**Kick-off: greeter robot**

Our customer is a start-up that rents attractions to family parks, museums and shopping centres. They want an animatronic greeter: a cartoon robot on tracks, with a helmet, a visor and an aerial, holding a dummy tablet. It stays on its spot and does not drive. It turns its head, waves its right arm and gently moves the left arm with the tablet. The first units must be in front of visitors this season, and the customer expects to change the look after that. Plan for 20 a year.

- Height 1,200 mm, give or take 10. While moving, it stays inside a floor area 800 mm square. It goes through an 800 mm door.
- 50 kg at most, so that two people can carry it.
- Travel: head at least 50°, right arm 25°, left arm 15°. Each movement repeats every 3 to 5 s.
- The left hand carries 0.5 kg on top of the tablet.
- Visitors pull with 150 N on a hand, on the tablet's edge or on the cable, push the head with 150 N, and knock the aerial with 50 N. Nothing may break or tip. Floors take M10 anchors.
- Moving gaps meet ISO 13854, or close with no more than 100 N.
- Body and head are soft to lean on.
- Outdoors in rain, 200 greetings of 20 s a day.
- The control box is a separate project. It gives 24 V DC, 180 W running and 15 A to start, through one 10 mm cable that leaves low at the rear.
- One person can change a drive on site with hand tools, without cutting the skin.

We have a general workshop for metal, wood and plastics, with a paint booth, an upholstery corner and an electronics bench. Outside suppliers cover casting, moulding, forming, printing, machining and springs.

## Design

**What visitors do to it**

The show itself is light work. I estimate that the left arm with its tablet and the extra 0.5 kg needs 6 N m at the shoulder, and the right arm 1.5 N m.

Visitors set the strength. 150 N down on the left hand, 338 mm in front of the shoulder axis, gives 51 N m. On the tablet's free edge the same pull bends and twists the arm with 67 N m in all. So the drives are sized for the show, and a separate load path takes the visitors.

**A steel skeleton under foam**

A load-bearing shell in glass fibre or formed plastic would need a mould for each large shape. At 20 a year, with the look due to change, that loses. I weld a frame and cover it with closed-cell EVA foam of 150 kg/m³, which is soft and takes up no water.

Each track is a foam block bedded on a 25 x 2 rail with two legs. Above the deck, four 20 x 1.5 posts carry a neck plate at 640 mm and a shelf at 757 mm. The shelf holds the shoulder bearings and the upper neck bearing.

The feet reach 160 mm forward and back. At 40 kg, a level push of 40 x 9.81 x 0.16 / 0.97 = 65 N on the helmet would tip the figure, so it needs anchoring. Two lugs between the tracks take M10 anchors 140 mm apart. With 150 N on the helmet each anchor pulls about 260 N. That bends the 44 x 5 lug, 80 mm from the rail, to 260 x 80 / 183 = 114 MPa, against a yield of 235.

**Cranks set the travel**

Air cylinders would need compressed air, and only a 24 V cable comes in. A reversing motor on the shoulder shaft would leave the travel to the controller, and the left arm would use all of a small gearmotor's 6 N m. I use a crank that turns all the way round and rocks a lever, so the steel fixes the travel:

- Left arm: 14 mm crank, 80 mm rocker, 20°.
- Right arm: 21 mm crank, 80 mm rocker, 30°.
- Head: 30 mm crank, 60 mm rocker, 60°.

All three use the same 24 V wiper-type worm gearmotor, rated at 6 N m and slowed to 15 rpm, which gives one movement every 4 s. The worm holds the pose without a brake.

**A trapped hand and a pulled arm**

The tablet passes 55 mm from the chest, the forearms 26 mm, the upper arms 8 to 11 mm beside the shoulder arches, and the helmet about 5 mm above the back drum. Full ISO 13854 gaps would push the arms far out from the body, so I limit the force.

Each rocker is clamped in a friction slip hub on its shaft, set to 9 N m left, 4 right and 2 at the neck. The hub comes after the linkage, so its limit also holds at the dead centres. With the arm's own weight, the tablet closes with (9 + 5.3) / 0.21 = 68 N and the right forearm with (4 + 1.1) / 0.104 = 49 N. The left worm sees about 9 x 14 / 80 = 1.6 N m.

When a visitor pulls harder, the hub slips and a lever keyed to the shaft meets a stop 1° beyond the stroke. 51 N m puts about 67 MPa into the arm lever's 14 x 12 tail. The same stops push a slipped limb back into step in the next turn of the crank.

The chin turns in a dish that is round about the neck. The gap stays at 4 mm at every angle, too small for a finger.

**Shafts, arms and aerial**

The 20 mm shafts run in bought, sealed bearing units with grease nipples, 92 mm apart at the shoulders and 117 mm at the neck. Each arm has a bent C45 tube, 16 x 3, pinned through the shaft's head. Even if all 67 N m were bending, it would see 67,000 / 341 = 196 MPa, against a yield near 340.

The hands are sintered PA12, because they are hollow with a socket inside. The left one also has a jaw for the tablet, 3 mm walls, three webs and a steel plate under the heads of the tablet's screws.

The aerial is foam on an M8 rod of grade 8.8. 50 N at the rod's tip gives 7 N m and 265 MPa at the thread root. At the top of the foam, 163 mm above the cage, it gives 8.1 N m and 306 MPa, against a yield of 640. The rod stands on a cage of 8 mm hoops welded to the head disc.

**Making twenty a year**

Plates are laser-cut. The motor plates and stop forks have tenons that place them for welding. Tubes are sawn square, apart from the outriggers' bevelled ends, and the frame is primed after welding. The rockers are stainless, so they can't rust fast to the friction linings.

Most of the foam is routed from one or two sides, so deep shapes are split: the head into band, dome and face, the track into block, cover and trim. The back drum is turned in two halves. A flexible sealer and outdoor paint cover the foam.

**One cable, no wires across a joint**

The eyes are not lit, so no wire has to follow a moving limb. The cable plugs into a sealed twelve-pole socket under the deck. A clip on a steel post takes a tug first: 150 N at 92 mm gives 22 MPa in the post. A junction box holds a self-resetting fuse for each motor.

**Building and opening it**

The frame is welded and primed. Bearings, shafts, slip hubs, motors and wiring go in, and every motion is tried while the frame is bare. Then come the body foam, the arms, the head and the rear hatch.

Four screws free the hatch with the drum, which opens up all three motors, the cranks and the junction box. The arm rockers' pins take longer: the head comes off by one set screw, then the shoulder top by two.

**Check against the brief**

- Height: met, 1,197 mm.
- Floor area and door: met, 696 mm wide and about 675 mm deep in motion.
- Mass: about 40 kg by estimate, over my own budget of 35 but under 50. To be weighed.
- Travel and pace: met, at 60°, 30° and 20°, every 4 s. The program's demonstration turns the left crank more slowly, once in 6 s, and must be set to 4 s.
- Extra 0.5 kg: to be worked out again with the spring and the lower setting. The present 9 N m slip setting covers the 6 N m needed.
- 150 N on hands and tablet: to be tested, with the figure anchored. The steel holds. With the tablet's screws straight on the left hand, I estimate up to 36 MPa under their heads, against 48 for the material. A margin of 1.3 is thin for printed plastic that visitors pull on, so a 2 mm steel plate spreads the screws' load. At 45° through the plate, the ring under each head grows from 37 to 101 mm², which leaves about 36 x 37 / 101 = 13 MPa there.
- 150 N on the cable: the post holds; the clip's grip is to be tested.
- 150 N on the head: met against tipping only when anchored. The strength of the head's glued foam is to be tested.
- 50 N on the aerial: to be tested. The rod holds. If the rear hoop took everything, at 5 mm thick it would see at least 4.05 N m / 12.3 mm³ = 329 MPa, above S235's yield. So the hoops are 8 mm thick: even the full 8.1 N m gives 8.1 N m / 50.3 mm³ = 161 MPa.
- Moving gaps: missed near the left shoulder. The distances miss ISO 13854. The closing force at the tablet and the right forearm is under 100 N by calculation. It is to be measured there and nearer the shoulders, where it is higher. The helmet closes over the drum with at most 2 / 0.093 = 22 N. At the right shoulder the force passes 100 N only within (4 + 1.1) / 100 = 0.051 m of the axis, and the upper arm crosses the arch farther out. Within (9 + 5.3) / 100 = 0.143 m of the left shoulder's axis it passes 100 N. The whole left arch lies within 0.12 m, so the upper arm closes there with at least (9 + 5.3) / 0.12 = 119 N. Before release, a spring must carry that arm's weight, so that the hub can be set lower. To be worked out are the spring's force, where it anchors clear of the shafts and rods, and a setting that still lifts the tablet with its 0.5 kg.
- Soft body and head: met, with at least 30 mm of foam over the posts and about 40 over the head's cage. Hands, elbows, shoulder caps and tablet are hard.
- Rain and daily duty: to be tested. 200 greetings are 1,000 crank turns a day.
- Supply: met. Three motors at rated current take 3 x 2.5 x 24 = 180 W, but a slipping hub holds each to 1.1 A, or 79 W in all. The controllers must limit the start to 3 x 5 = 15 A.
- Changing a drive: met through the hatch.
- First units this season: not shown. A schedule has to be worked out, with the suppliers' lead times, the left arm's spring and the open tests.

The model doesn't have the left arm's spring and the lower hub setting yet.

Two trade-offs remain. Some rods pass their neighbours by only 3.5 to 4.4 mm, so the frame must be welded in a jig and checked. Most of the skin is glued on, so a badly torn panel has to be cut away.

design.py (build123d, millimetres) builds the pieces and their assembly, and ends with product, the parts list, where each made piece names the folder of its shop programs. Its other words: bodies: what moves as one, the first standing still; joins: how the copies of a body hold; joints: a tree, each at 0 in the pose drawn; loops: pins that close a linkage; cables: drawn only; order: each copy with the way it comes from, and how far; show: about six seconds of the product at work; yearly: how many are made in a year; spec: the ratings, loads, sizes and flows of such a product; drives: what moves each axis; tools: tool points with their payload. Part 1 of 4:

FILE: design.py
import functools
import math

from build123d import *


MIN_Z = (Align.CENTER, Align.CENTER, Align.MIN)
MAX_Z = (Align.CENTER, Align.CENTER, Align.MAX)
SIDES = (1, -1)  # the figure's left, then its right

# ---- Bearing units UCP204 and UCFL204 with their insert UC204
INSERT_D, INSERT_W, INSERT_RIM = 47, 17, 28.2  # the outer ring's ball seat and width, the inner ring's outside
INSERT_B, INSERT_SHORT = 31, 12.7  # the inner ring's length, and from the middle to its short end
GRUB_Z, GRUB_L, GRUB_ANGLES = 13.7, 5, (0, 120)
PILLOW_H, PILLOW_TOP, PILLOW_BODY = 33.3, 65, 21  # shaft height, height in all, width round the insert
PILLOW_FOOT, PILLOW_G, PILLOW_E, PILLOW_SLOT = (127, 38), 14, 95, (18, 13)
FLANGE_I, FLANGE_HUB = 15, 25.5  # heights of the insert's middle and of the housing
FLANGE_SIZE, FLANGE_G, FLANGE_E, FLANGE_HOLE = (113, 60), 12, 90, 12

# ---- Female rod end M8
ROD_END_D = 8  # bore in the ball (H7)
ROD_END_TH = 8  # thread
ROD_END_B = 12  # ball width
ROD_END_C = 9  # eye width
ROD_END_HEAD = 22  # eye diameter
ROD_END_BALL = 15.88  # ball diameter
ROD_END_H = 36  # ball's centre to the end of the shank
ROD_END_TL = 16  # thread length
ROD_END_NECK = 12.5  # shank diameter
ROD_END_AF = 14  # hexagon across flats
ROD_END_HEX = 5  # hexagon length

# ---- Wiper-type worm gearmotor
MOTOR_BOLTS, MOTOR_BOLT_ANGLES, MOTOR_NOSE_D, MOTOR_TAPPED = 51, (15, 135, 255), 22, 11
GEARCASE_D, GEARCASE_Z, WORM_AT = 76, (-52, -12), (-30, -34)
CAN_D, CAN_X = 56, (-122, -42)
SPINDLE_D, SPINDLE_SEAT, SPINDLE_END = 12, 10, 28
TAPER_D, TAPER = 8.4, 1 / 3  # the wiper spindle's knurled 1:3 taper, at the crank's outer face; the knurl is not drawn
MOTOR_PLUG_SIZE, MOTOR_PLUG_AT = (22, 16, 8), (-14, 0, -56)

# ---- Friction slip hub, 2 to 10 N m
SLIP_D, SLIP_L, SLIP_FLANGE, SLIP_BUSH, SLIP_PLAY = 45, 33, 8, 35, 0.06  # the rocker lies between the linings, and can turn on the bush
SLIP_THREAD, SLIP_SLOT, SLIP_BORE = 32, (2, 4), 32.4  # M32 x 1 with a slot for the pressure ring's tab; bore of ring and spring
LINING, SLIP_RING, SLIP_NUT, SLIP_SCREW = 2, 3, 7, (5, 8)
SLIP_SPRING, SPRING_FREE, SPRING_SQUEEZE = 1, 1.9, 0.5  # thickness and height of the disc spring; squeezed so far, it gives 620 N and 9 N m

# ---- Steel frame
TUBE, TUBE_WALL, RAIL_WALL, POST, POST_WALL, PLATE, WELD_ROOM = 25, 1.5, 2, 20, 1.5, 4, 4
FOOT_SIZE, FOOT_THICK, FOOT_Y = (50, 60), 5, 130
LUG_W, LUG_X, ANCHOR_X, ANCHOR_D = 44, (54, 170), 70, 11  # floor lugs between the tracks, for two M10 anchors
RAIL_L, LEG_Y, DECK_Z, DECK_THICK, DECK_FRONT = 240, 47.5, 310, 1.2, -85
OUTRIGGER_X, OUTRIGGER_FROM, OUTRIGGER_UP = 120, 76, 23
MOTOR_BEAM_Z, NECK_PLATE_Z, SHELF_Z, STRUT_X = 420, 640, 757, 38  # upper faces
BLOCKS_X, ROD_NOTCH_X, DRIVER_HOLE = (70, 162), (95, 141), 18
ROD_NOTCH_Y, PIN_HEAD_ROOM = -4, 3  # the shelf's notches clear the rockers and their pins' heads wherever the pillow blocks sit in their slots
WELD_NUT, NUT_COLLAR, NUT_HOLE = (17, 8), (12.5, 1.2), 12.7  # DIN 929 M10, its centring collar, and the hole that takes the collar
TENON_PLAY, MOTOR_TENON_Y, FORK_TENON_Y, FORK_THICK = 0.4, (-44, -20), (38, 54), 8  # tenons set the plates in laser-cut slots for welding
STUB_X, STUB_L, STUB_LAP, STUB_Z, STUB_WALL, STUB_HOLE = 108, 130, 24, SHELF_Z + 8, 2, 16.5
TAB_SIZE, TAB_THICK, HATCH_SCREW_X = (40, 24), 5, 150
HATCH_SCREWS_Z = (440, NECK_PLATE_Z + TAB_SIZE[1] / 2)
TOP_POST_D, TOP_POST_AT, TOP_POST_TAPPED, TOP_WASHER = 10, (38, 46), 12, (25, 5.3, 1.5)  # they hold the shoulder top, under the helmet

# ---- Shafts and linkages
SHAFT_D, SHAFT_PLAY, SHAFT_START, SHAFT_HEAD_D, SHAFT_HEAD_L = 20, 0.02, 46, 35, 36
SHOULDER_STEP_D, DISTANCE_D, DISTANCE_BORE, LEAD_IN = 24, 25, 20.5, 0.5
NECK_STEP_D, NECK_LENGTHS = 25, (198, 66, 34)  # below the step, the step, above it
HUB_D, HUB_HIGH, HUB_FLANGE, HUB_PILOT, HUB_BOLTS = 40, 36, (76, 10), 30, 60
KEY_W, KEY_L, ARM_KEY_L, KEY_DEEP, KEYWAY_TO = 6, 18, 45, 3.5, 12.8  # DIN 6885 A
CRANK_THICK, ROCKER_THICK, ROCKER_BOSS, ROCKER_PIN_HOLE, ROCKER_PIN_L = 10, 6, 48, 8.1, 30
SPACER_D, SPACER_SEAT, CRANK_SPACER_L, ROCKER_SPACER_L = 12, (12.1, 2), 14, 4  # each spacer sits in a counterbore
EYE_R, TAIL_SIZE, OVERRUN, PEG_D, PEG_R = 11, (44, 14), 1, 10, 36  # the stops stand OVERRUN degrees beyond each stroke
PEG_SUNK = 1.5  # the pegs end so far under the neck plate's top, which leaves room for their plug welds under the bearing's foot
ARM_STOP_THICK, NECK_STOP_THICK, NECK_KEY_ANGLE = 12, 8, 90  # the neck's keys, from its rocker's pin
THROW = {"left": 14, "right": 21, "head": 30}
ROCKER = {"left": 80, "right": 80, "head": 60}
ROD = {"left": 220, "right": 220, "head": 150}
ROD_ENGAGED = 13.5
ARM_MID = {"left": 58, "right": 49}  # lift from hanging at mid stroke
ARM_ROCKER_DIP, HEAD_ROCKER_MID, ARM_MOTOR_X = 16, 78, 77  # angles at mid stroke, which keep the left arm's rod clear of the head's; the motors' seats
HEAD_DISC_SIZE, HEAD_DISC_Y, HEAD_DISC_THICK = (210, 150), 34, 3
HOOP_D, HOOP_X, HOOP_Y, HOOP_TOP, HOOP_R = 8, 75, (-20, 70), 1026.5, 25
STRAP_SIZE, STRAP_TOP = (20, 126), HOOP_TOP + HOOP_D / 2 + PLATE
AERIAL_D, AERIAL_L, AERIAL_UNDER = 8, 155, 10  # a rod of grade 8.8, locked by a nut under the strap

# ---- Electrics
BOX_SIZE, BOX_AT, BOX_WALL, BOX_LID = (160, 100, 50), (65, 10), 3, 4
BOX_SCREWS, LID_SCREWS, GLAND_Z, GLAND_Y = (134, 0), (146, 86), 38, 18
BOARD_SIZE, BOARD_THICK, BOARD_HOLES, BOARD_Z = (110, 76), 1.6, (100, 66), 10
AIR_SLOT, AIR_SLOTS, AIR_PITCH, AIR_AT = (70, 6), 5, 11, (-120, 10)  # air comes in through the deck and leaves at the neck
HEADER_X, HEADER_HIGH = 44, 7.6
SOCKET_D, SOCKET_BACK, PLUG_L = 29, 14, 70
CABLE_D, CORD_GRIP, CABLE_SLEEVE_L = 10, (15, 20), 30  # the SP29's cord grip takes 13 to 16: a rubber sleeve makes up the cable
CABLE_POST_X, CABLE_POST_L, CABLE_POST_HOLES, CLIP_SCREW_Z = -48, 115, (5.5, 10), 10  # holes for the shank and the head of the clip's screw
P_CLIP_W, P_CLIP_T, P_CLIP_LINER, P_CLIP_BEND, P_CLIP_HOLE = 12, 0.8, 1.5, 1.5, 5.3
P_CLIP_SCREW, P_CLIP_END, P_CLIP_RUN, P_CLIP_ARC, P_CLIP_WIDE = 13, 19, 5.3, 285, 14.4
SOCKET_AT, LOOM_HOLE_AT, LOOM_HOLE_D = (-66, BOX_AT[1] - GLAND_Y), (-165, 30), 24

# ---- Axes and pose
SHOULDER_X, SHOULDER_Z = 272, SHELF_Z + PILLOW_H
NECK_Z = SHELF_Z + FLANGE_I - INSERT_SHORT + INSERT_B  # the neck shaft's step bears on the upper ring
HEAD_DISC_Z = NECK_Z + NECK_LENGTHS[1] + HUB_HIGH
HEAD_TURN = 10  # to the figure's left
UPPER_ARM, FOREARM = 207, 154  # shoulder to elbow, elbow to wrist
SPLAY = 10
ARM_POSE = {1: (58, 62, 62), -1: (62, 45, 78)}  # lift from hanging, inward roll, elbow bend

# ---- Room inside the body
ROOM_X, ROOM_FRONT, ROOM_BACK, ROOM_TOP = 200, -60, 80, 825

# ---- Tracks
TRACK_X, TRACK_W = 162.5, 145
TRACK_HIGH, TRACK_CROWN_R, TRACK_END_R = 260, 263, 80
RIBS, RIB_R, GROOVE_R, RIB_PROUD = 28, 13, 12, 1.5
BELT_EDGE, BELT_THICK, TRACK_RECESS, TRACK_COVER = 8, 17, 20, 10
SEAT, GLUE = 3, 0.1  # depth of the seats that locate glued trim, and the glue line
TRACK_HOLLOW, TRACK_ROOF = ((80, 54), (206, 54), (212, 104), (152, 176), (80, 216)), 30
IDLER_D, IDLER_AT = 76, (172, 103)
ROLLER_D, ROLLERS_AT = 46, ((75, 200), (61, 53))
VENT_SIZE, VENT_Z, VENT_SLOT, VENT_PITCH = (140, 80), 128, (52, 22), 40

# ---- Body
BODY_X, FLANK_LIP = 230, 6
PANEL_X = BODY_X - FLANK_LIP
CHEST_Y, CHEST_FOOT, CHEST_ROUND, BACK_Y = -98, 349, 12, 110  # the forearms swing past the round
BAND = (182, 358, -107)  # half width, lower edge, face
BIB = (177, 394, -115)
YOKE_X, YOKE_LOW, BODY_TOP = 250, 764, 862
FLANK_TOP = YOKE_LOW - 7
YOKE_Y, YOKE_SWEEP_R = -145, 1000
YOKE_BROW = ((YOKE_Y, 715), (-104, BODY_TOP))  # ends of the arc on the centre line
SHIELD = ((YOKE_X, YOKE_LOW), (205, YOKE_LOW, 30), (168, 712, 40), (108, 474, 26))
SHIELD_CREST = ((YOKE_X + 30, 792), (190, 792, 58), (137, 722, 70), (76, 512, 16))
YOKE_HOLLOW, YOKE_HOLLOW_Z, ROCKER_POCKET_Z = (152, 210, 48), 605, (645, 728, 812)
DISH_FLOOR, DISH_R, DISH_BEND, DISH_LIP = 838, 119, 58, -106  # the chin swings in it; it is round about the neck, and drains to the front
ARCH_THICK, ARCH_CROWN = 8, 839
ARCH_OUT = ((-109, YOKE_LOW, 6), (-99, 805, 200), (-71, BODY_TOP, 14), (84, BODY_TOP, 24), (BACK_Y, 824, 40), (BACK_Y + 6, YOKE_LOW, 6))
ARCH_IN = ((92, YOKE_LOW, 6), (74, 818, 30), (38, ARCH_CROWN, 30), (-38, ARCH_CROWN, 24), (-62, 806, 30), (-82, YOKE_LOW, 6))
STRIP_Y, STRIP_Z, STRIP_W, STRIP_THICK = 38, (376, 628), (62, 86), 7
DIMPLE_D, DIMPLE_Z, DIMPLE_PITCH = 22, 508, 55
APRON_SLOPE, APRON_TOE = 16, (-244, 221)
APRON_L, APRON_THICK, APRON_NOSE, APRON_STEP = 175, 73, 40, 13
APRON_RAMP = (62, APRON_THICK)
APRON_FRONT = ((0, 0, 8), (0, APRON_NOSE, 12), (*APRON_RAMP, 16))
STEP_EDGE = ((PANEL_X, 74), (100, 74, 24), (68, 122, 14))  # across, and back from the toe
STEP_LIGHT, STEP_LIGHT_AT = (68, 30), (156, 128)
RAMP_LIGHT = ((192, 14, 7), (192, 42, 7), (60, 42, 14), (42, 59, 8))  # across, and up the ramp
LIGHT_DEEP = 3.5
DIP_D, DIP_PITCH, DIP_Y = 22, 48, 96  # three dips in the step's notch
TAIL = ((BACK_Y, 362), (186, 311, 30), (204, 280, 24), (178, 240, 16))
TAIL_STEP = 12
TAIL_HOLLOW = (400, 66, 46)
SKIRT = ((140, 226, 16), (106, 254, 40), (50, 283, 70), (-24, 279, 200))  # the flank's arch over the track
DRUM_AT, DRUM_D, DRUM_L, DRUM_END_R = (198, STUB_Z), 210, 246, 30
DRUM_GROOVES, DRUM_PITCH, DRUM_GROOVE = 4, 50, (16, 8)  # groove radius and depth
DRUM_HUB_D, DRUM_DISH = 120, 12
DRUM_HOLLOW, DRUM_END_HOLLOW = (150, 90), (100, 96)  # from the middle, and under the hub
HATCH_W, HATCH_Z, HATCH_SHEET, HATCH_WINDOW = 340, (370, 800), 2, (240, 320)  # it carries the drum, and bares all three motors
HATCH_SEAL, HATCH_HOLLOW = (10, 4), 12  # the seal's width, and its height as squeezed from 6; the pad's hollow behind the window
CRANK_POCKET = (76, 64, 14)  # in the left flank, where the head's crank sweeps past
SEAL_SIZE, GAITER_D, GAITER_BORE, GAITER_THICK = (456, 2, 10), 60, 22.5, 2  # rain seals of the shoulder top and the shoulder holes
COLLAR_D, COLLAR_BORE, COLLAR_HIGH = 84, 56, 26

# ---- Head, facing -y
HELMET_X, HELMET_BACK, HELMET_LOW, HELMET_SEAM = 156, 165, 874, 985
FACE_Y, FACE_R, FACE_LAND = -62, 178, 4
BROW_Z, CHIN_Z, JAW_X, BROW_PIVOT = 1005, 842, 148, 880
FACE_PROFILE = ((122, CHIN_Z), (160, 861), (FACE_R - 4, 886), (FACE_R, 945), (FACE_R - 3, 1010))  # radius about the neck, height
VISOR_X, VISOR_Z, VISOR_ENDS, VISOR_BACK, VISOR_SUNK = 149, (870, 991), (892, 973), -82, 2
EYE_SIZE, EYE_X, EYE_Z, EYE_BACK = (47, 65), 50, 943, -154
DOME_WALL = 11  # upright band above the seam
DOME = (  # height, half width, front, back, fullness of the front
    (HELMET_SEAM + DOME_WALL, 159, -168, HELMET_BACK, 2.6),
    (1012, 155, -155, 164, 2.5),
    (1030, 148, -132, 161, 2.4),
    (1047, 135, -104, 155, 2.3),
    (1062, 115, -73, 145, 2.3),
    (1073, 87, -43, 131, 2.3),
    (1079, 50, -12, 110, 2.3),
)
EAR = ((-50, 881, 8), (-38, 986, 8), (40, 992, 40), (88, 1004, 8), (94, 972, 6), (62, 962, 14), (58, 928, 12), (86, 922, 6), (76, 900, 8))
EAR_THICK, EAR_SLOT, EAR_SLOTS_AT, EAR_RAKE = (15, 28), (72, 17), ((-14, 938), (26, 942)), 6
CAP_X, CAP_Y, CAP_SEAT, CAP_TOP = 58, (-48, 130), 1060, 1107
CAP_NICK, CAP_NICKS_Y = (22, 5), (-26, -12, 4)
CAP_CHANNEL, MAST_FOOT = 40, CAP_TOP - 3  # the shallow channel along the cap's top: width and floor
MAST_D, MAST_BORE, MAST_Y, MAST_TOP = 24, 9, 88, 1160
VANE = ((73, MAST_TOP, 3), (104, MAST_TOP, 12), (148, 1139, 6), (157, 1157, 6), (72, 1199, 6), (61, 1180, 6))
VANE_W = 24

# ---- Arms
CORE_D, CORE_WALL, CORE_BEND_R, CORE_BORE, FOAM_BORE = 16, 3, 40, 16.2, 16  # the foam slides on over the wet glue
SHELL, ELBOW_WALL = 2, 3  # walls of the printed covers
CAP_R, CAP_WIDE, CAP_NOSE = 44, (-26, 30), 50
CLIP_D, CLIP_L, CLIP_GAP = 21, 29, 15  # the cap's clip on the core
SLEEVE_D, ELBOW_R, ELBOW_FLAT = 45, 40, 30
SLEEVE_L = UPPER_ARM - CAP_NOSE - ELBOW_FLAT
CUFF_START, CUFF_BREAK, CUFF_D, WRIST_D, WRIST_ROUND = 22, 70, 104, 82, 6
SEAM_W, SEAM_END, SEAM_FLOOR, SEAM_LEAN, DENT_D, DENT_AT = 3, 139, 50, 4, 34, 111  # the seam along the cuff, and the round dent on it
CUFF_TURN = {1: 20, -1: 215}
FINGER_L, FINGER_THICK, PALM, HAND_W, THUMB_L = 76, 27, 30, (62, 94), 42
HEEL_FLARE = {1: 40, -1: 0}  # the left hand widens toward the wrist
TABLET_SIZE, TABLET_THICK, SCREEN_THICK, TABLET_BORDER = (226, 322), 25, 3, 4
TABLET_PLACE = Pos(58, -309, 671) * Rot(0, 0, 2) * Rot(104, 0, 0) * Rot(0, 0, -4.5)  # its black face, x across, y up
GRIP_Y, THUMB_THICK, GRIP_SCREWS = 39, {1: 20, -1: 30}, ((-16, -16), (-16, 16))
GRIP_PLATE = (24, 52, 2)  # under the heads of the tablet's screws
CORE_IN_HAND, SPIGOT_D, SPIGOT_L, SPIGOT_BORE = 28, 28, 32, 28.5  # the hand's socket runs on into the cuff
PIN_D, PIN_L, WRIST_PIN_AT, WRIST_PIN_TURN = 5, 35, 18, {1: 205, -1: 320}  # the wrist's pin goes in from below
GRIP_PLAY = 0.8  # over the tablet
HAND_WALL, HAND_WEB, HAND_WEBS_Y, THROAT_R = {1: 3, -1: SHELL}, 6, (-16, 0, 16), 4.5  # webs tie the left thumb to the fingers
WEB_HOLE, WEB_HOLES_AT = 6, ((-50, 13), (-30, -38), (32, 6))  # they let the powder out from between the webs
HAND_STRUT, POWDER_HOLE, POWDER_AT = 90, 8, 52  # a hollow strut carries the core's socket to the far wall
PILOT_HOLE, PILOT_HOLES = (2.8, 21), [(TABLET_SIZE[0] / 2 + x, GRIP_Y + y, -SCREEN_THICK - TABLET_THICK) for x, y in GRIP_SCREWS]
TABLET_RIB, TABLET_ROUND = (68, 20), 5  # the rib's width at the grip and at the free edge
TOP_NOTCH, SIDE_NOTCH, NOTCH_DEEP = (132, 116, 12), (9, 12, 66), 10  # widths and height; width, and from and to above the lower edge
PATCH_SIZE, PATCH_AT = (40, 88), (-47, -76)
RIGHT_HAND_PLACE = Pos(-185, -294, 787) * Rot(0, 0, 140) * Rot(0, 2, 0)


# ---------------------------------------------------------------- sketches and frames


def outline(corners):
    """A polygon through (u, v) or (u, v, radius of that corner)."""
    if sum(a[0] * b[1] - a[1] * b[0] for a, b in zip(corners, [*corners[1:], corners[0]])) < 0:
        corners = corners[::-1]
    points, turns = [Vector(c[:2]) for c in corners], []
    for k, corner in enumerate(corners):
        here, radius = points[k], corner[2] if len(corner) > 2 else 0
        before, after = (points[k - 1] - here).normalized(), (points[(k + 1) % len(points)] - here).normalized()
        reach = radius / math.tan(math.radians(before.get_angle(after)) / 2)
        turns.append((here + before * reach, here + after * reach, -before))
    with BuildSketch(mode=Mode.PRIVATE) as shape:
        with BuildLine():
            for (start, end, way), following in zip(turns, [*turns[1:], turns[0]]):
                if (end - start).length > 1e-6:
                    TangentArc(start, end, tangent=way)
                Line(end, following[0])
        make_face()
    return shape.sketch


def both(half):
    """Corners of one side, then those of the other side on the way back."""
    return [*half, *[(-c[0], *c[1:]) for c in reversed(half)]]


def at_y(y):
    """The upright plane (x, z) at that depth; it looks forward."""
    return Plane.XZ.offset(-y)


def face_edges(part, axis, end=-1):
    return part.faces().sort_by(axis)[end].edges()


def apron_point(back, up):
    """(y, z) of a point given along and square to the apron's slope."""
    c, s = math.cos(math.radians(APRON_SLOPE)), math.sin(math.radians(APRON_SLOPE))
    return APRON_TOE[0] + back * c - up * s, APRON_TOE[1] + back * s + up * c


def shoulder_frame(side):
    """At the shoulder, -z down the upper arm."""
    return Pos(side * SHOULDER_X, 0, SHOULDER_Z) * Rot(-ARM_POSE[side][0], 0, 0) * Rot(0, -side * SPLAY, 0)


def elbow_frame(side, share=1.0):
    """At the elbow, -z down the upper arm (share 0) or the forearm (share 1)."""
    _, roll, bend = ARM_POSE[side]
    return shoulder_frame(side) * Pos(0, 0, -UPPER_ARM) * Rot(0, 0, -side * roll) * Rot(-bend * share, 0, 0)


def wrist_frame(side):
    """At the cuff's end, z on into the hand."""
    return elbow_frame(side) * Rot(180, 0, 0) * Pos(0, 0, FOREARM)


def wrist_pin_frame(side):
    """In the middle of the wrist's pin, z toward the side that it goes in from."""
    return wrist_frame(side) * Pos(0, 0, WRIST_PIN_AT) * Rot(0, 0, WRIST_PIN_TURN[side]) * Rot(0, 90, 0)


def core_frame(side):
    """At the shoulder, rolled so that the elbow bends toward -y."""
    return shoulder_frame(side) * Rot(0, 0, -side * ARM_POSE[side][1])


HEAD = Rot(0, 0, HEAD_TURN)
APRON_PLACE = Pos(0, *APRON_TOE) * Rot(APRON_SLOPE, 0, 0)
HAND_PLACE = {1: TABLET_PLACE * Pos(TABLET_SIZE[0] / 2, GRIP_Y, 0), -1: RIGHT_HAND_PLACE}
TOP_POSTS = [(s * TOP_POST_AT[0], TOP_POST_AT[1]) for s in SIDES]
WHEELS = [(IDLER_D, s * IDLER_AT[0], IDLER_AT[1]) for s in SIDES] + [(ROLLER_D, s * y, z) for y, z in ROLLERS_AT for s in SIDES]


# ---------------------------------------------------------------- tracks


@functools.cache
def belt_outline(inset):
    """The track's side view, so far inside the tips of its ribs."""
    crown_z = TRACK_HIGH - TRACK_CROWN_R
    lean = math.asin((TRACK_END_R - crown_z) / (TRACK_CROWN_R - TRACK_END_R))
    foot = (TRACK_CROWN_R - TRACK_END_R) * math.cos(lean)
    u, v = (TRACK_CROWN_R - inset) * math.cos(lean), crown_z + (TRACK_CROWN_R - inset) * math.sin(lean)
    with BuildSketch(mode=Mode.PRIVATE) as belt:
        with BuildLine():
            Line((-foot, inset), (foot, inset))
            TangentArc((foot, inset), (u, v), tangent=(1, 0))
            ThreePointArc((u, v), (0, TRACK_HIGH - inset), (-u, v))
            TangentArc((-foot, inset), (-u, v), tangent=(-1, 0))
        make_face()
    return belt.sketch


@functools.cache
def tread_outline():
    """Round ribs at an even pitch, with round grooves between them."""
    path = belt_outline(RIB_R).wire()
    start = path.param_at_point((0, RIB_R, 0))
    ribs = sorted((path.position_at((start + (k + 0.5) / RIBS) % 1) for k in range(RIBS)), key=lambda p: math.atan2(p.Y - TRACK_END_R, p.X))
    grooves = []
    for a, b in zip(ribs, [*ribs[1:], ribs[0]]):
        out = (b - a).cross(Vector(0, 0, 1)).normalized()
        centre = (a + b) / 2 + out * math.sqrt((RIB_R + GROOVE_R) ** 2 - (b - a).length ** 2 / 4)
        share = RIB_R / (RIB_R + GROOVE_R)
        grooves.append((a + (centre - a) * share, centre - out * GROOVE_R, b + (centre - b) * share))
    with BuildSketch(mode=Mode.PRIVATE) as tread:
        with BuildLine():
            for groove, following in zip(grooves, [*grooves[1:], grooves[0]]):
                ThreePointArc(*groove)
                RadiusArc(groove[2], following[0], -RIB_R)
        make_face()
    return tread.sketch


def make_track():
    """Belt and side in one block: z from its inner face outward, y up. The track frame is bedded in from the inner side."""
    thick, bed = TRACK_W - TRACK_COVER - BELT_EDGE, TRACK_W / 2 - TRACK_COVER
    rail_top, inner, outer = FOOT_THICK + TUBE + 1, LEG_Y - TUBE / 2 - 1, LEG_Y + TUBE / 2 + 1
    with BuildPart() as track:
        extrude(tread_outline(), thick, dir=(0, 0, 1))
        with BuildSketch():  # bed of rail and legs, hollow between them, with round corners for the welds
            add(outline(both([(RAIL_L / 2 + 10, -20), (RAIL_L / 2 + 10, rail_top, 11), (outer, rail_top, 12), (outer, TRACK_HIGH + 20), (inner, TRACK_HIGH + 20), (inner, TRACK_HIGH - TRACK_ROOF, 12)])))
        extrude(amount=bed + TUBE / 2, mode=Mode.SUBTRACT)
        with BuildSketch():  # room for the feet and the rail's plugs
            with GridLocations(2 * FOOT_Y, 0, 2, 1):
                RectangleRounded(FOOT_SIZE[1] + 16, 2 * rail_top + 6, 11)
        extrude(amount=bed + FOOT_SIZE[0] / 2 + 1, mode=Mode.SUBTRACT)
        for side in SIDES:  # hollows under the cover
            extrude(outline([(side * y, z, 14) for y, z in TRACK_HOLLOW]), bed + FOOT_SIZE[0] / 2 + 1, dir=(0, 0, 1), mode=Mode.SUBTRACT)
        extrude(Plane.XY.offset(thick) * belt_outline(BELT_THICK), TRACK_RECESS - BELT_EDGE, dir=(0, 0, -1), mode=Mode.SUBTRACT)
        with BuildSketch(Plane.XY.offset(thick + BELT_EDGE - TRACK_RECESS)):
            for d, y, z in WHEELS:
                with Locations((y, z)):
                    Circle(d / 2 + GLUE)
            with Locations((0, VENT_Z)):
                RectangleRounded(VENT_SIZE[0] + 2 * GLUE, VENT_SIZE[1] + 2 * GLUE, 14)
        extrude(amount=-SEAT, mode=Mode.SUBTRACT)
    return track.part


def make_track_cover():
    with BuildPart() as cover:
        with BuildSketch():
            add(belt_outline(RIB_PROUD))
            add(outline(both([(LUG_W / 2 + 14, 0), (LUG_W / 2 + 3, FOOT_THICK + 1, 12)])), mode=Mode.SUBTRACT)  # over the floor lug
            fillet(vertices().group_by(Axis.Y)[0].filter_by(lambda v: abs(v.X) < LUG_W), 12)
        extrude(amount=TRACK_COVER)
        fillet(face_edges(cover, Axis.Z), 8)
    return cover.part


def make_belt_edge():
    with BuildPart() as ring:
        extrude(belt_outline(RIB_PROUD) - belt_outline(BELT_THICK), BELT_EDGE, dir=(0, 0, 1))
        fillet(face_edges(ring, Axis.Z), 5)
    return ring.part


def disc(d, high, edge):
    with BuildPart() as wheel:
        Cylinder(d / 2, high, align=MIN_Z)
        fillet(face_edges(wheel, Axis.Z), edge)
    return wheel.part


def make_idler():
    return disc(IDLER_D, TRACK_RECESS + SEAT - 2, 3)


def make_roller():
    return disc(ROLLER_D, TRACK_RECESS + SEAT - 2, 3)


def make_track_vent():
    with BuildPart() as vent:
        with BuildSketch():
            RectangleRounded(*VENT_SIZE, 14)
        extrude(amount=TRACK_RECESS + SEAT)
        with BuildSketch():
            with GridLocations(VENT_PITCH, 0, 3, 1):
                SlotOverall(*VENT_SLOT, rotation=90)
        extrude(amount=TRACK_RECESS + SEAT, mode=Mode.SUBTRACT)
        fillet(face_edges(vent, Axis.Z), 5)
    return vent.part


# ---------------------------------------------------------------- body


def make_apron():
    """A slab that slopes down to the front: y back from the toe, z square to its underside."""
    rise = Vector(0, APRON_RAMP[0], APRON_RAMP[1] - APRON_NOSE)
    ramp = Plane((0, 0, APRON_NOSE), x_dir=(1, 0, 0), z_dir=Vector(1, 0, 0).cross(rise))
    with BuildPart() as light:
        extrude(ramp.offset(-LIGHT_DEEP) * outline(both(RAMP_LIGHT)), 2 * LIGHT_DEEP, dir=ramp.z_dir, taper=-45)
        fillet(light.faces().sort_by(Axis(ramp.origin, ramp.z_dir))[0].edges(), 4.5)
    with BuildPart() as apron:
        extrude(Plane.YZ * outline([*APRON_FRONT, (APRON_L, APRON_THICK), (APRON_L, 0)]), PANEL_X, both=True)
        add(light.part, mode=Mode.SUBTRACT)
        extrude(Plane.XY.offset(APRON_THICK) * outline(both([(PANEL_X, APRON_L), *STEP_EDGE])), APRON_STEP, dir=(0, 0, 1))
        fillet([e for e in face_edges(apron, Axis.Z) if abs(e.center().X) < PANEL_X - 1 and e.center().Y < APRON_L - 1], 8)
        with BuildSketch(Plane.XY.offset(APRON_THICK + APRON_STEP)):
            with Locations(*[(s * STEP_LIGHT_AT[0], STEP_LIGHT_AT[1]) for s in SIDES]):
                RectangleRounded(*STEP_LIGHT, 6)
        extrude(amount=-LIGHT_DEEP, mode=Mode.SUBTRACT)
        with Locations((0, DIP_Y, APRON_THICK)), GridLocations(DIP_PITCH, 0, 3, 1):
            Hole(DIP_D / 2, LIGHT_DEEP)
        with BuildSketch():  # beds of the outriggers
            with Locations(*[(s * OUTRIGGER_X, APRON_L) for s in SIDES]):
                RectangleRounded(POST + 4, 2 * (APRON_L - OUTRIGGER_FROM + 12), 11)
        extrude(amount=OUTRIGGER_UP + POST / 2, mode=Mode.SUBTRACT)
    return apron.part


def shield_outline(corners):
    return outline(both([(corners[0][0], BODY_TOP + 40), *corners]))


@functools.cache
def chin_dish():
    """Chin and dish are both round about the neck, so the gap between them stays as it is when the head turns, and is too narrow for a finger."""
    rim = DISH_FLOOR + DISH_BEND + 1
    with BuildPart() as dish:
        revolve(Plane.XZ * outline([(0, DISH_FLOOR), (DISH_R + DISH_BEND, DISH_FLOOR, DISH_BEND), (DISH_R + DISH_BEND, rim), (0, rim)]), Axis.Z)
    return dish.part


def make_chest():
    with BuildPart() as chest:
        extrude(at_y(ROOM_FRONT) * outline(both([(PANEL_X, CHEST_FOOT), (PANEL_X, FLANK_TOP)])), ROOM_FRONT - CHEST_Y, dir=(0, -1, 0))
        fillet(face_edges(chest, Axis.Y, 0).filter_by(Axis.Z), CHEST_ROUND)
        extrude(at_y(CHEST_Y) * outline(both([(BAND[0], BAND[1], 10), (BAND[0], BIB[1] - 2, 10)])), CHEST_Y - BAND[2], dir=(0, -1, 0))
        fillet(face_edges(chest, Axis.Y, 0), 6)
        extrude(at_y(0) * shield_outline(SHIELD), 200, dir=(0, -1, 0), mode=Mode.SUBTRACT)
    return chest.part


def make_chest_panel():
    """The raised panel round the point of the breastplate."""
    with BuildPart() as panel:
        extrude(at_y(CHEST_Y) * outline(both([(BIB[0], BIB[1], 10), (BIB[0], FLANK_TOP)])), CHEST_Y - BIB[2], dir=(0, -1, 0))
        fillet(face_edges(panel, Axis.Y, 0), 6)
        extrude(at_y(0) * shield_outline(SHIELD), 200, dir=(0, -1, 0), mode=Mode.SUBTRACT)
        split(bisect_by=Plane.XY.offset(SHIELD[2][1] - 10), keep=Keep.BOTTOM)
    return panel.part


def make_yoke():
    """Shoulder yoke and breastplate, set into the chest like a jigsaw piece."""
    sweep_axis = Axis((0, YOKE_Y + YOKE_SWEEP_R, 0), (0, 0, 1))
    with BuildPart() as swell:
        with BuildSketch(Plane.YZ):
            with BuildLine():
                TangentArc(*YOKE_BROW, tangent=(0, 1))
                Polyline(YOKE_BROW[1], (0, BODY_TOP), (0, CHEST_FOOT), (YOKE_Y, CHEST_FOOT), YOKE_BROW[0])
            make_face()
            fillet(vertices().group_by(Axis.Y)[-1].sort_by(Axis.X)[0], 14)
        revolve(axis=sweep_axis, revolution_arc=40)
    with BuildPart() as yoke:
        loft([at_y(BIB[2] - 1) * shield_outline(SHIELD), at_y(YOKE_Y - 1) * shield_outline(SHIELD_CREST)], ruled=True)
        extrude(at_y(ROOM_FRONT) * shield_outline(SHIELD), ROOM_FRONT - BIB[2] + 1, dir=(0, -1, 0))
        add(swell.part.rotate(sweep_axis, -20), mode=Mode.INTERSECT)
        add(chin_dish(), mode=Mode.SUBTRACT)
        lip = split(chin_dish(), at_y(DISH_LIP), keep=Keep.BOTTOM, mode=Mode.PRIVATE).faces().sort_by(Axis.Y)[0]
        extrude(lip, DISH_LIP - YOKE_Y, dir=(0, -1, 0), mode=Mode.SUBTRACT)  # the dish's front lip runs straight out
        with BuildSketch(at_y(ROOM_FRONT)):  # room for the bearings' feet
            with Locations((0, SHELF_Z + 7)):
                RectangleRounded(2 * (BLOCKS_X[1] + 30), 30, 11)
        extrude(amount=6, mode=Mode.SUBTRACT)
        with BuildSketch(at_y(ROOM_FRONT)):  # room for rockers and rods, and between them for a spanner and for drawing their pins
            inner, outer = ROD_NOTCH_X[0] - 5, ROD_NOTCH_X[1] + 5
            add(outline(both([(inner, ROCKER_POCKET_Z[1], 11), (inner, ROCKER_POCKET_Z[0], 11), (outer, ROCKER_POCKET_Z[0], 11), (outer, ROCKER_POCKET_Z[2], 11)])))
        extrude(amount=38, mode=Mode.SUBTRACT)
        with BuildSketch(at_y(ROOM_FRONT)):
            with Locations((0, YOKE_HOLLOW_Z)):
                RectangleRounded(*YOKE_HOLLOW[:2], 20)
        extrude(amount=YOKE_HOLLOW[2], mode=Mode.SUBTRACT)
    return yoke.part


def make_shoulder_top():
    """A lid on the flanks, over the bearings; it lifts out once the head is off."""
    with BuildPart() as top:
        with Locations((0, (ROOM_FRONT + ROOM_BACK) / 2, ROOM_TOP)):
            Box(2 * YOKE_X, ROOM_BACK - ROOM_FRONT, BODY_TOP - ROOM_TOP, align=MIN_Z)
        add(chin_dish(), mode=Mode.SUBTRACT)
        with Locations(*[(s * YOKE_X, 0, ARCH_CROWN) for s in SIDES]):  # room for the shoulder caps
            Box(2 * (YOKE_X - BODY_X), 200, 40, align=MAX_Z, mode=Mode.SUBTRACT)
        with Locations((0, ROOM_FRONT, ROOM_TOP), (0, ROOM_BACK, ROOM_TOP)):  # rebates for the seals
            Box(2 * YOKE_X, 2 * SEAL_SIZE[1], SEAL_SIZE[2], align=MIN_Z, mode=Mode.SUBTRACT)
        with Locations((0, 0, ROOM_TOP)):
            Cylinder(COLLAR_BORE / 2, 100, mode=Mode.SUBTRACT)
        with Locations(*[(x, y, DISH_FLOOR) for x, y in TOP_POSTS]):
            Hole(TOP_POST_D / 2 + 1)
    return top.part


def make_neck_collar():
    """A long key reaches over it, under the helmet, to the set screw that frees the head."""
    with BuildPart() as collar:
        Cylinder(COLLAR_D / 2, COLLAR_HIGH, align=MIN_Z)
        fillet(face_edges(collar, Axis.Z), 5)
        Cylinder(COLLAR_BORE / 2, 100, mode=Mode.SUBTRACT)
    return collar.part


def hatch_outline(play=0.0):
    """In (x, z)."""
    return outline(both([(HATCH_W / 2 - play, HATCH_Z[0] + play, 20 - play), (HATCH_W / 2 - play, HATCH_Z[1] - play, 20 - play)]))


def make_back():
    """Plain but for the drum's bed and the service opening. Ribs in the bed stop the drum's grooves above the hatch,
    so that the gutter between drum and back drains at its ends; under the ribs the grooves are open, and no water stands on the seam."""
    with BuildPart() as bed:
        revolve(Plane.XZ * grooved([(0, -YOKE_X - 1), (DRUM_D / 2, -YOKE_X - 1), (DRUM_D / 2, YOKE_X + 1), (0, YOKE_X + 1)]), Axis.Z)
    with BuildPart() as back:
        extrude(at_y(ROOM_BACK) * outline(both([(PANEL_X, TAIL[-1][1]), (PANEL_X, YOKE_LOW - 1, 6), (YOKE_X, YOKE_LOW - 1), (YOKE_X, BODY_TOP)])), BACK_Y - ROOM_BACK, dir=(0, 1, 0))
        extrude(Plane.YZ * outline([(ROOM_BACK + 8, BODY_TOP), (BACK_Y, BODY_TOP - 36), (BACK_Y, BODY_TOP)]), YOKE_X, both=True, mode=Mode.SUBTRACT)
        with Locations((0, *DRUM_AT)):
            add(bed.part, rotation=(0, 90, 0), mode=Mode.SUBTRACT)
        extrude(at_y(ROOM_BACK) * hatch_outline(), BACK_Y - ROOM_BACK, dir=(0, 1, 0), mode=Mode.SUBTRACT)
    return back.part


HATCH_SCREWS = [(-s * HATCH_SCREW_X, z) for s in SIDES for z in HATCH_SCREWS_Z]  # seen from behind
HATCH_STUBS = [(s * STUB_X, STUB_Z) for s in SIDES]


def hatch_window():
    with BuildSketch(mode=Mode.PRIVATE) as window:
        with Locations((0, HATCH_Z[0] + 30 + HATCH_WINDOW[1] / 2)):
            RectangleRounded(*HATCH_WINDOW, 30)
    return window.sketch


def make_hatch_sheet():
    shape = hatch_outline(HATCH_SEAL[1]) - hatch_window()
    return plate(shape, HATCH_SHEET, [*[(*at, 6) for at in HATCH_SCREWS], *[(*at, CORE_D + 2) for at in HATCH_STUBS]])


def make_hatch_pad():
    """A snug fit in the back, z rearward. The drum is glued in its bed, and slides off the stubs with it."""
    with BuildPart() as pad:
        extrude(hatch_outline(0.2), BACK_Y - ROOM_BACK - HATCH_SHEET, dir=(0, 0, 1))
        extrude(hatch_outline() - hatch_outline(HATCH_SEAL[1]), HATCH_SEAL[0] - HATCH_SHEET, dir=(0, 0, 1), mode=Mode.SUBTRACT)  # rebate for the seal
        extrude(hatch_window(), HATCH_HOLLOW, dir=(0, 0, 1), mode=Mode.SUBTRACT)
        with Locations((0, DRUM_AT[1], DRUM_AT[0] - ROOM_BACK - HATCH_SHEET)):
            Cylinder(DRUM_D / 2, HATCH_W, rotation=(0, 90, 0), mode=Mode.SUBTRACT)
        with Locations(*HATCH_SCREWS, *HATCH_STUBS):
            Hole(CORE_D / 2 + 1)
    return pad.part


def make_hatch_seal():
    """A sponge strip round the edges of sheet and pad, its ends butted and glued at the bottom. The opening squeezes it by a third,
    so it needs no load from the screws; its round back is greased, and leads it in."""
    with BuildPart() as seal:
        extrude(hatch_outline() - hatch_outline(HATCH_SEAL[1]), HATCH_SEAL[0], dir=(0, 0, 1))
        fillet([e for end in (0, -1) for e in seal.faces().sort_by(Axis.Z)[end].outer_wire().edges()], 2)
    return seal.part


def make_tail():
    top = TAIL[0][1] - 8
    with BuildPart() as tail:
        extrude(Plane.YZ * outline([(BACK_Y, top), (BACK_Y + TAIL_STEP, top), *TAIL[1:], (BACK_Y, TAIL[-1][1])]), PANEL_X, both=True)
        with BuildSketch(at_y(BACK_Y)):
            with Locations((0, TAIL[2][1] + 6)):
                RectangleRounded(*TAIL_HOLLOW[:2], 15)
        extrude(amount=-TAIL_HOLLOW[2], mode=Mode.SUBTRACT)
    return tail.part


def flank(side):
    """The side of the body from the apron's toe to the tail, rebated to cover the edges of the panels."""
    step = APRON_THICK + APRON_STEP
    apron = [(*apron_point(*c[:2]), c[2]) for c in (*APRON_FRONT[:2], (STEP_EDGE[0][1] + 6, step, 14))]
    front = [(CHEST_Y + CHEST_ROUND, apron_point(APRON_L, step)[1] + 3, 12), (CHEST_Y + CHEST_ROUND, FLANK_TOP, 8), (ROOM_FRONT, FLANK_TOP, 6), (ROOM_FRONT, ROOM_TOP, 8)]
    rear = [(ROOM_BACK, ROOM_TOP, 8), (ROOM_BACK, FLANK_TOP, 6), (ROOM_BACK + 12, FLANK_TOP - 14, 8), (ROOM_BACK + 14, 725, 60), (BACK_Y, 690, 40), (*TAIL[0], 14), *TAIL[1:], *SKIRT]
    with BuildPart() as plate:
        extrude(Plane.YZ.offset(side * BODY_X) * outline([*apron, *front, *rear]), FLANK_LIP, dir=(-side, 0, 0))
        fillet(face_edges(plate, Axis.X, -(side > 0)), 4)
        with BuildSketch(Plane.YZ.offset(side * PANEL_X)):
            with Locations(((ROOM_FRONT + ROOM_BACK) / 2, (ROOM_TOP + DECK_Z - TUBE) / 2)):
                RectangleRounded(ROOM_BACK - ROOM_FRONT, ROOM_TOP - DECK_Z + TUBE, 8)
        extrude(amount=-side * (PANEL_X - ROOM_X))
        with Locations((side * BODY_X, 0, SHOULDER_Z)):
            Cylinder(SHAFT_HEAD_D / 2 + 3, 100, rotation=(0, 90, 0), mode=Mode.SUBTRACT)
        if side > 0:
            with BuildSketch(Plane.YZ.offset(ROOM_X)):
                with Locations((HEAD_CRANK.Y, NECK_PLATE_Z - CRANK_POCKET[1] / 2)):
                    RectangleRounded(*CRANK_POCKET[:2], 11)
            extrude(amount=CRANK_POCKET[2], mode=Mode.SUBTRACT)
    return plate.part


def make_flank_left():
    return flank(1)


def make_flank_right():
    return flank(-1)


def make_gaiter():
    """A soft washer that closes the hole in the flank; its greased lip is stretched over the shoulder's shaft, which rocks in it."""
    return sleeve(GAITER_D, GAITER_BORE, GAITER_THICK)


def make_flank_strip():
    with BuildPart() as strip:
        extrude(outline(both([(STRIP_W[0] / 2, STRIP_Z[0] - DIMPLE_Z, 8), (STRIP_W[1] / 2, STRIP_Z[1] - DIMPLE_Z, 8)])), STRIP_THICK, dir=(0, 0, 1))
        fillet(face_edges(strip, Axis.Z), 4)
        with Locations((0, 0, STRIP_THICK)), GridLocations(0, DIMPLE_PITCH, 1, 3):
            Hole(DIMPLE_D / 2, 4)
    return strip.part


def arch(side):
    with BuildPart() as trim:
        extrude(Plane.YZ * outline([*ARCH_OUT, *ARCH_IN]), ARCH_THICK, dir=(side, 0, 0))
        fillet(face_edges(trim, Axis.X, -(side > 0)), 5)
    return trim.part


def make_arch_left():
    return arch(1)


def make_arch_right():
    return arch(-1)


def grooved(corners):
    """An outline in (radius, length from the middle of the back), less the drum's grooves."""
    radius, deep = DRUM_GROOVE
    with BuildSketch(mode=Mode.PRIVATE) as profile:
        add(outline(corners))
        with Locations(*[(DRUM_D / 2 + radius - deep, side * DRUM_PITCH * (k + 0.7)) for k in range(DRUM_GROOVES) for side in SIDES]):
            Circle(radius, mode=Mode.SUBTRACT)
        fillet([v for v in profile.vertices() if v.X > DRUM_D / 2 - 0.01 and 1 < abs(v.Y) < DRUM_L - DRUM_END_R - 1], 10)
    return profile.sketch


def drum_profile():
    """From the middle of the back outward."""
    floor, (core, core_deep) = DRUM_L - DRUM_DISH, DRUM_END_HOLLOW
    inner = [(0, DRUM_HOLLOW[1]), (DRUM_HOLLOW[0] / 2, DRUM_HOLLOW[1], 2), (DRUM_HOLLOW[0] / 2, 0)]
    outer = [(DRUM_HUB_D / 2, DRUM_L, 6), (DRUM_HUB_D / 2, floor), (core / 2, floor), (core / 2, DRUM_L - core_deep, 2), (0, DRUM_L - core_deep)]
    return grooved([*inner, (DRUM_D / 2, 0), (DRUM_D / 2, DRUM_L, DRUM_END_R), *outer])


def make_drum():
    """Half the ribbed drum on the back, which is split in the middle for the lathe"""
    with BuildPart() as half:
        revolve(Plane.XZ * drum_profile(), Axis.Z)
        with Locations(Plane((0, -DRUM_D / 2, STUB_X), z_dir=(0, 1, 0))):  # for the steel stub
            Cylinder(STUB_HOLE / 2, STUB_L - STUB_LAP, align=MIN_Z, mode=Mode.SUBTRACT)
    return half.part


def make_drum_hub():
    return disc(DRUM_HUB_D - 2 * GLUE, DRUM_DISH - 6, 3)


# ---------------------------------------------------------------- head


def face_ball(sunk=0):
    """The round of the face, which rim, visor and eyes are cut from."""
    points = [(r - sunk, z) for r, z in FACE_PROFILE]
    with BuildPart() as ball:
        with BuildSketch(Plane((0, 0, 0), x_dir=(0, 1, 0), z_dir=(1, 0, 0))):
            with BuildLine():
                Spline(*points)
                Polyline(points[-1], (0, points[-1][1]), (0, points[0][1]), points[0])
            make_face()
        revolve(axis=Axis.Z)
    return ball.part


def lens(half_width, ends, middle, waist, radii):
    """An outline with a bowed top and bottom: heights at its ends and its middle, half width at the lower ends."""
    with BuildSketch(mode=Mode.PRIVATE) as shape:
        with BuildLine():
            ThreePointArc((-waist, ends[0]), (0, middle[0]), (waist, ends[0]))
            Line((waist, ends[0]), (half_width, ends[1]))
            ThreePointArc((half_width, ends[1]), (0, middle[1]), (-half_width, ends[1]))
            Line((-half_width, ends[1]), (-waist, ends[0]))
        make_face()
        for height, radius in zip(ends, radii):
            if radius:
                fillet([v for v in shape.vertices() if abs(v.Y - height) < 0.01], radius)
    return shape.sketch


def rim_outline():
    """It runs out below the chin, which takes its shape from the round of the face."""
    return lens(HELMET_X, (CHIN_Z - 5, HELMET_SEAM), (CHIN_Z - 10, BROW_Z), JAW_X, (0, 0))


def visor_outline(play=0.0):
    shape = lens(VISOR_X, VISOR_ENDS, VISOR_Z, VISOR_X - 10, (34, 24))
    return offset(shape, play) if play else shape


def eye_outline(side, play=0.0):
    with BuildSketch(mode=Mode.PRIVATE) as eye:
        with Locations((side * EYE_X, EYE_Z)):
            Ellipse(EYE_SIZE[0] / 2 + play, EYE_SIZE[1] / 2 + play)
    return eye.sketch


def make_face_rim():
    """Brow, cheeks and chin round the visor."""
    with BuildPart() as rim:
        extrude(at_y(FACE_Y - FACE_LAND) * rim_outline(), 200, dir=(0, -1, 0))
        add(face_ball(), mode=Mode.INTERSECT)
        extrude(rim.faces().sort_by(Axis.Y)[-1], FACE_LAND, dir=(0, 1, 0))  # a square edge behind the jaw
        extrude(at_y(VISOR_BACK) * visor_outline(GLUE), 200, dir=(0, -1, 0), mode=Mode.SUBTRACT)
    return rim.part


def make_visor():
    with BuildPart() as visor:
        extrude(at_y(VISOR_BACK) * visor_outline(), 200, dir=(0, -1, 0))
        add(face_ball(VISOR_SUNK), mode=Mode.INTERSECT)
        for side in SIDES:
            extrude(at_y(EYE_BACK) * eye_outline(side, GLUE), 60, dir=(0, -1, 0), mode=Mode.SUBTRACT)
    return visor.part


def eye(side):
    with BuildPart() as lens_plug:
        extrude(at_y(EYE_BACK) * eye_outline(side), 60, dir=(0, -1, 0))
        add(face_ball(VISOR_SUNK - 1.5), mode=Mode.INTERSECT)
    return lens_plug.part

def make_eye_left():
    return eye(1)


def make_eye_right():
    return eye(-1)


def dome_ring(z, wide, front, back, fullness):
    """A level section of the helmet: round in front, fuller behind."""
    middle, points = 0.45 * front + 0.55 * back, []
    for k in range(24):
        c, s = -math.sin(math.radians(15 * k)), math.cos(math.radians(15 * k))
        power, deep = (2.9, back - middle) if s > 0 else (fullness, middle - front)
        out = (abs(c) ** power + abs(s) ** power) ** (-1 / power)
        points.append(Vector(wide * c * out, middle + deep * s * out, z))
    return Face(Wire(Edge.make_spline(points, periodic=True, parameters=list(range(25)))))


def cap_outline(play=0.0):
    return outline(both([(CAP_X + play, CAP_Y[0] - play, 14), (CAP_X + play, CAP_Y[1] + play, 14)]))


def head_room(inset, front=FACE_Y - 30):
    """The hollow round the head's disc and cage."""
    wide, back = HEAD_DISC_SIZE[0] / 2 - inset, HEAD_DISC_Y + HEAD_DISC_SIZE[1] / 2 - inset
    return outline(both([(wide, front, 20), (wide, back, 20)]))


def make_dome():
    with BuildPart() as vault:  # the seat on the brow, run out behind it
        extrude(at_y(FACE_Y) * rim_outline(), 200, dir=(0, -1, 0))
        crest = split(rim_outline(), Plane.XZ.offset(-BROW_PIVOT - 40), keep=Keep.BOTTOM, mode=Mode.PRIVATE)
        revolve(at_y(FACE_Y) * crest, Axis((0, FACE_Y, BROW_PIVOT), (-1, 0, 0)), 60)
    with BuildPart() as dome:
        loft([dome_ring(*row) for row in DOME])
        extrude(dome_ring(*DOME[0]), DOME_WALL, dir=(0, 0, -1))
        with Locations((0, 0, HELMET_SEAM)):
            Box(2 * HELMET_X, 400, 400, mode=Mode.INTERSECT)  # flats for the ears
        add(vault.part, mode=Mode.SUBTRACT)
        extrude(Plane.XY.offset(STRAP_TOP) * head_room(12, FACE_Y - 20), 100, dir=(0, 0, -1), mode=Mode.SUBTRACT)
        extrude(Plane.XY.offset(CAP_SEAT) * cap_outline(GLUE), 40, dir=(0, 0, 1), mode=Mode.SUBTRACT)
        with Locations((0, MAST_Y, CAP_SEAT)):
            Hole(AERIAL_D / 2 + 2)
    return dome.part


def make_helmet():
    """Sides and back of the helmet, below the dome."""
    with BuildPart() as band:
        extrude(dome_ring(HELMET_SEAM, *DOME[0][1:]), HELMET_SEAM - HELMET_LOW, dir=(0, 0, -1))
        with Locations((0, FACE_Y + 200, HELMET_SEAM)):
            Box(2 * HELMET_X, 400, 400, mode=Mode.INTERSECT)  # flats for the ears and the face
        extrude(Plane.XY.offset(HELMET_SEAM) * head_room(12), 200, dir=(0, 0, -1), mode=Mode.SUBTRACT)
        extrude(Plane.XY.offset(HEAD_DISC_Z + HEAD_DISC_THICK) * head_room(-1), 200, dir=(0, 0, -1), mode=Mode.SUBTRACT)
    return band.part


def ear(side):
    """A wedge, thicker at the top, with two raked slots and a notch behind."""
    thin, thick = EAR_THICK
    low, high = EAR[0][1], EAR[3][1]
    with BuildPart() as block:
        extrude(Plane.YZ * outline(EAR), thick + 5, dir=(side, 0, 0))
        split(bisect_by=Plane((side * thin, 0, low), z_dir=(side * (high - low), 0, thin - thick)), keep=Keep.BOTTOM)
        fillet(max(block.faces(), key=lambda f: f.area * side * f.normal_at().X).edges(), 4)
        with BuildSketch(Plane.YZ.offset(side * (thin - 7))):
            with Locations(*EAR_SLOTS_AT):
                SlotOverall(*EAR_SLOT, rotation=90 - EAR_RAKE)
        extrude(amount=side * thick, mode=Mode.SUBTRACT)
    return block.part


def make_ear_left():
    return ear(1)


def make_ear_right():
    return ear(-1)


def make_helmet_cap():
    side = [(CAP_Y[0] - 8, CAP_SEAT - 5), (CAP_Y[0] - 8, CAP_SEAT + 12), (CAP_Y[0] + 48, CAP_TOP, 110), (CAP_Y[1] + 5, CAP_TOP), (CAP_Y[1] + 5, CAP_SEAT - 5)]
    with BuildPart() as cap:
        extrude(Plane.XY.offset(CAP_SEAT) * cap_outline(), CAP_TOP - CAP_SEAT, dir=(0, 0, 1))
        extrude(Plane.YZ * outline(side), CAP_X + 5, both=True, mode=Mode.INTERSECT)
        walls = [e for f in cap.faces() if abs(f.normal_at().Z) < 0.01 for e in f.edges()]
        fillet([e for e in walls if e.bounding_box().min.Z > CAP_SEAT + 1], 8)
        for k, y in enumerate(CAP_NICKS_Y):
            with BuildSketch(Plane.XY.offset(CAP_SEAT + 23 + 7 * k)):
                with GridLocations(2 * CAP_X - 2 * CAP_NICK[0], 0, 2, 1), Locations((0, y)):
                    SlotOverall(*CAP_NICK)
            extrude(amount=30, mode=Mode.SUBTRACT)
        with Locations((0, sum(CAP_Y) / 2, MAST_FOOT)):
            Box(CAP_CHANNEL, 200, 10, align=MIN_Z, mode=Mode.SUBTRACT)
        with Locations((0, MAST_Y, CAP_TOP)):
            Hole(AERIAL_D / 2 + GLUE)
    return cap.part


def sleeve(d, bore, length):
    with BuildPart() as tube:
        Cylinder(d / 2, length, align=MIN_Z)
        Cylinder(bore / 2, length, align=MIN_Z, mode=Mode.SUBTRACT)
    return tube.part


def make_mast():
    return sleeve(MAST_D, MAST_BORE, MAST_TOP - MAST_FOOT)


def make_vane():
    with BuildPart() as vane:
        extrude(Plane.YZ * outline(VANE), VANE_W / 2, both=True)
        fillet(face_edges(vane, Axis.X) + face_edges(vane, Axis.X, 0), 2)
        with Locations((0, MAST_Y, MAST_TOP)):  # for the aerial rod
            Cylinder(AERIAL_D / 2 + GLUE, 20, align=MIN_Z, mode=Mode.SUBTRACT)
    return vane.part


# ---------------------------------------------------------------- arms


def cap_body(wall):
    with BuildPart() as body:
        with Locations(Plane.YZ.offset(CAP_WIDE[0])):
            Cylinder(CAP_R - wall, CAP_WIDE[1] - CAP_WIDE[0] - wall, align=MIN_Z)
        fillet(face_edges(body, Axis.X), 26 - wall)
        Cylinder(SLEEVE_D / 2 + 2 - wall, CAP_NOSE - wall, align=MAX_Z)
    return body.part


def make_shoulder_cap():
    """A barrel along x with a nose for the upper arm. It is open toward the body and snaps over the core, so that it comes off for the pin."""
    with BuildPart() as cap:
        add(cap_body(0))
        add(cap_body(SHELL), mode=Mode.SUBTRACT)
        with BuildSketch(Plane.XY.offset(-CAP_NOSE)):
            SlotArc(Edge.make_line((0, 0), (-CAP_R, 0)), CORE_BORE)
        extrude(amount=CLIP_L, mode=Mode.SUBTRACT)
        with BuildSketch(Plane.XY.offset(SHELL - CAP_NOSE)):  # the clip with its flared mouth
            Circle(CLIP_D / 2)
            Circle(CORE_D / 2, mode=Mode.SUBTRACT)
            add(outline([(0, -CLIP_GAP / 2), (0, CLIP_GAP / 2), (-4, CLIP_GAP / 2), (-12, CLIP_GAP / 2 + 3), (-12, -CLIP_GAP / 2 - 3), (-4, -CLIP_GAP / 2)]), mode=Mode.SUBTRACT)
        extrude(amount=CLIP_L - SHELL)
        with Locations(*[(CAP_WIDE[1] - SHELL / 2, s * (SHAFT_HEAD_D / 2 + 0.3 + SHELL / 2), 0) for s in SIDES]):  # cheeks beside the shaft's head
            Box(22, SHELL, 10, align=(Align.MAX, Align.CENTER, Align.CENTER))
    return cap.part


def make_upper_arm():
    return sleeve(SLEEVE_D, FOAM_BORE, SLEEVE_L)


def elbow_half(side):
    """Half a ball about the core's bend, split in the arm's plane; a flat and a saddle face each limb."""
    limbs = [Rot(s * (90 - ARM_POSE[side][2] / 2), 0, 0) for s in SIDES]
    with BuildPart() as room:
        Sphere(ELBOW_R - ELBOW_WALL)
        for limb in limbs:
            split(bisect_by=Plane(limb).offset(ELBOW_FLAT - ELBOW_WALL), keep=Keep.BOTTOM)
            with Locations(limb * Pos(0, 0, ELBOW_FLAT)):
                Cylinder(CORE_D / 2 + 6, 7, align=MAX_Z, mode=Mode.SUBTRACT)
    ends = [Plane(limb).offset(ELBOW_R) for limb in limbs]
    with BuildPart() as half:
        Sphere(ELBOW_R)
        add(room.part, mode=Mode.SUBTRACT)
        for limb in limbs:
            split(bisect_by=Plane(limb).offset(ELBOW_FLAT), keep=Keep.BOTTOM)
        with BuildLine() as path:
            FilletPolyline(ends[0].origin, (0, 0, 0), ends[1].origin, radius=CORE_BEND_R)
        with BuildSketch(ends[0]):
            Circle(CORE_BORE / 2)
        sweep(path=path.wire(), mode=Mode.SUBTRACT)
        split(bisect_by=Plane.YZ)
    return half.part


def make_elbow_left():
    return elbow_half(1)


def make_elbow_right():
    return elbow_half(-1)


def cuff_profile():
    """(radius, length) of the forearm, from the elbow's centre."""
    socket = math.ceil(math.sqrt(ELBOW_R**2 - CUFF_START**2))
    bore, seat = FOAM_BORE / 2, FOREARM - SPIGOT_L - 1
    outside = [(socket, CUFF_START), (CUFF_D / 2, CUFF_START, 7), (CUFF_D / 2, CUFF_BREAK, 50), (WRIST_D / 2, FOREARM, WRIST_ROUND)]
    return outline([(bore, ELBOW_FLAT), (socket, ELBOW_FLAT), *outside, (SPIGOT_BORE / 2, FOREARM), (SPIGOT_BORE / 2, seat), (bore, seat)])


def plain_cuff():
    with BuildPart() as cuff:
        revolve(Plane.XZ * cuff_profile(), Axis.Z)
    return cuff.part


def make_forearm():
    with BuildPart() as cuff:
        add(plain_cuff())
        with BuildSketch(Plane(Rot(0, -SEAM_LEAN, 0) * Plane((SEAM_FLOOR, 0, 0), x_dir=(0, 0, 1), z_dir=(1, 0, 0)).location)):
            SlotArc(Edge.make_line((0, 0), (SEAM_END, 0)), SEAM_W)
            with Locations((DENT_AT, 0)):
                Circle(DENT_D / 2)
        extrude(amount=CUFF_D / 2, mode=Mode.SUBTRACT)
    return cuff.part


def mitten(side, wall):
    """Fingers over z = 0 pointing to -x, the palm behind x = 0, the thumb below; the left one grips the tablet."""
    gap = (TABLET_THICK + SCREEN_THICK) * (side > 0)
    tip, heel, low = wall - FINGER_L, PALM - wall, wall - gap - THUMB_THICK[side]
    under = wall + GRIP_PLAY * (side > 0)
    jaw = [(wall - THUMB_L, -gap - wall), (wall, -gap - wall, THROAT_R + wall), (wall, under, THROAT_R + wall)] if gap else [(wall - THUMB_L, wall)]
    with BuildPart() as block:
        extrude(at_y(0) * outline([(tip, under), (tip, FINGER_THICK - wall), (heel, FINGER_THICK - wall), (heel + HEEL_FLARE[side], low), (wall - THUMB_L, low), *jaw]), HAND_W[1], both=True)
        taper = (HAND_W[1] - HAND_W[0]) / 2 / (FINGER_L + PALM)
        extrude(Plane.XY.rotated((0, 0, 90)) * outline(both([(HAND_W[1] / 2 - wall + taper * (x - PALM), -x) for x in (-120, 120)])), 100, both=True, mode=Mode.INTERSECT)
        throat = (-THROAT_R, wall) if gap else (wall - THUMB_L,)
        inside = [e for e in block.edges().filter_by(Axis.Y) if any(abs(e.center().X - x) < 0.01 for x in throat) and -gap - wall - 1 < e.center().Z < wall + 1]
        fillet([e for e in block.edges() if e not in inside], 5 - wall)
    return block.part
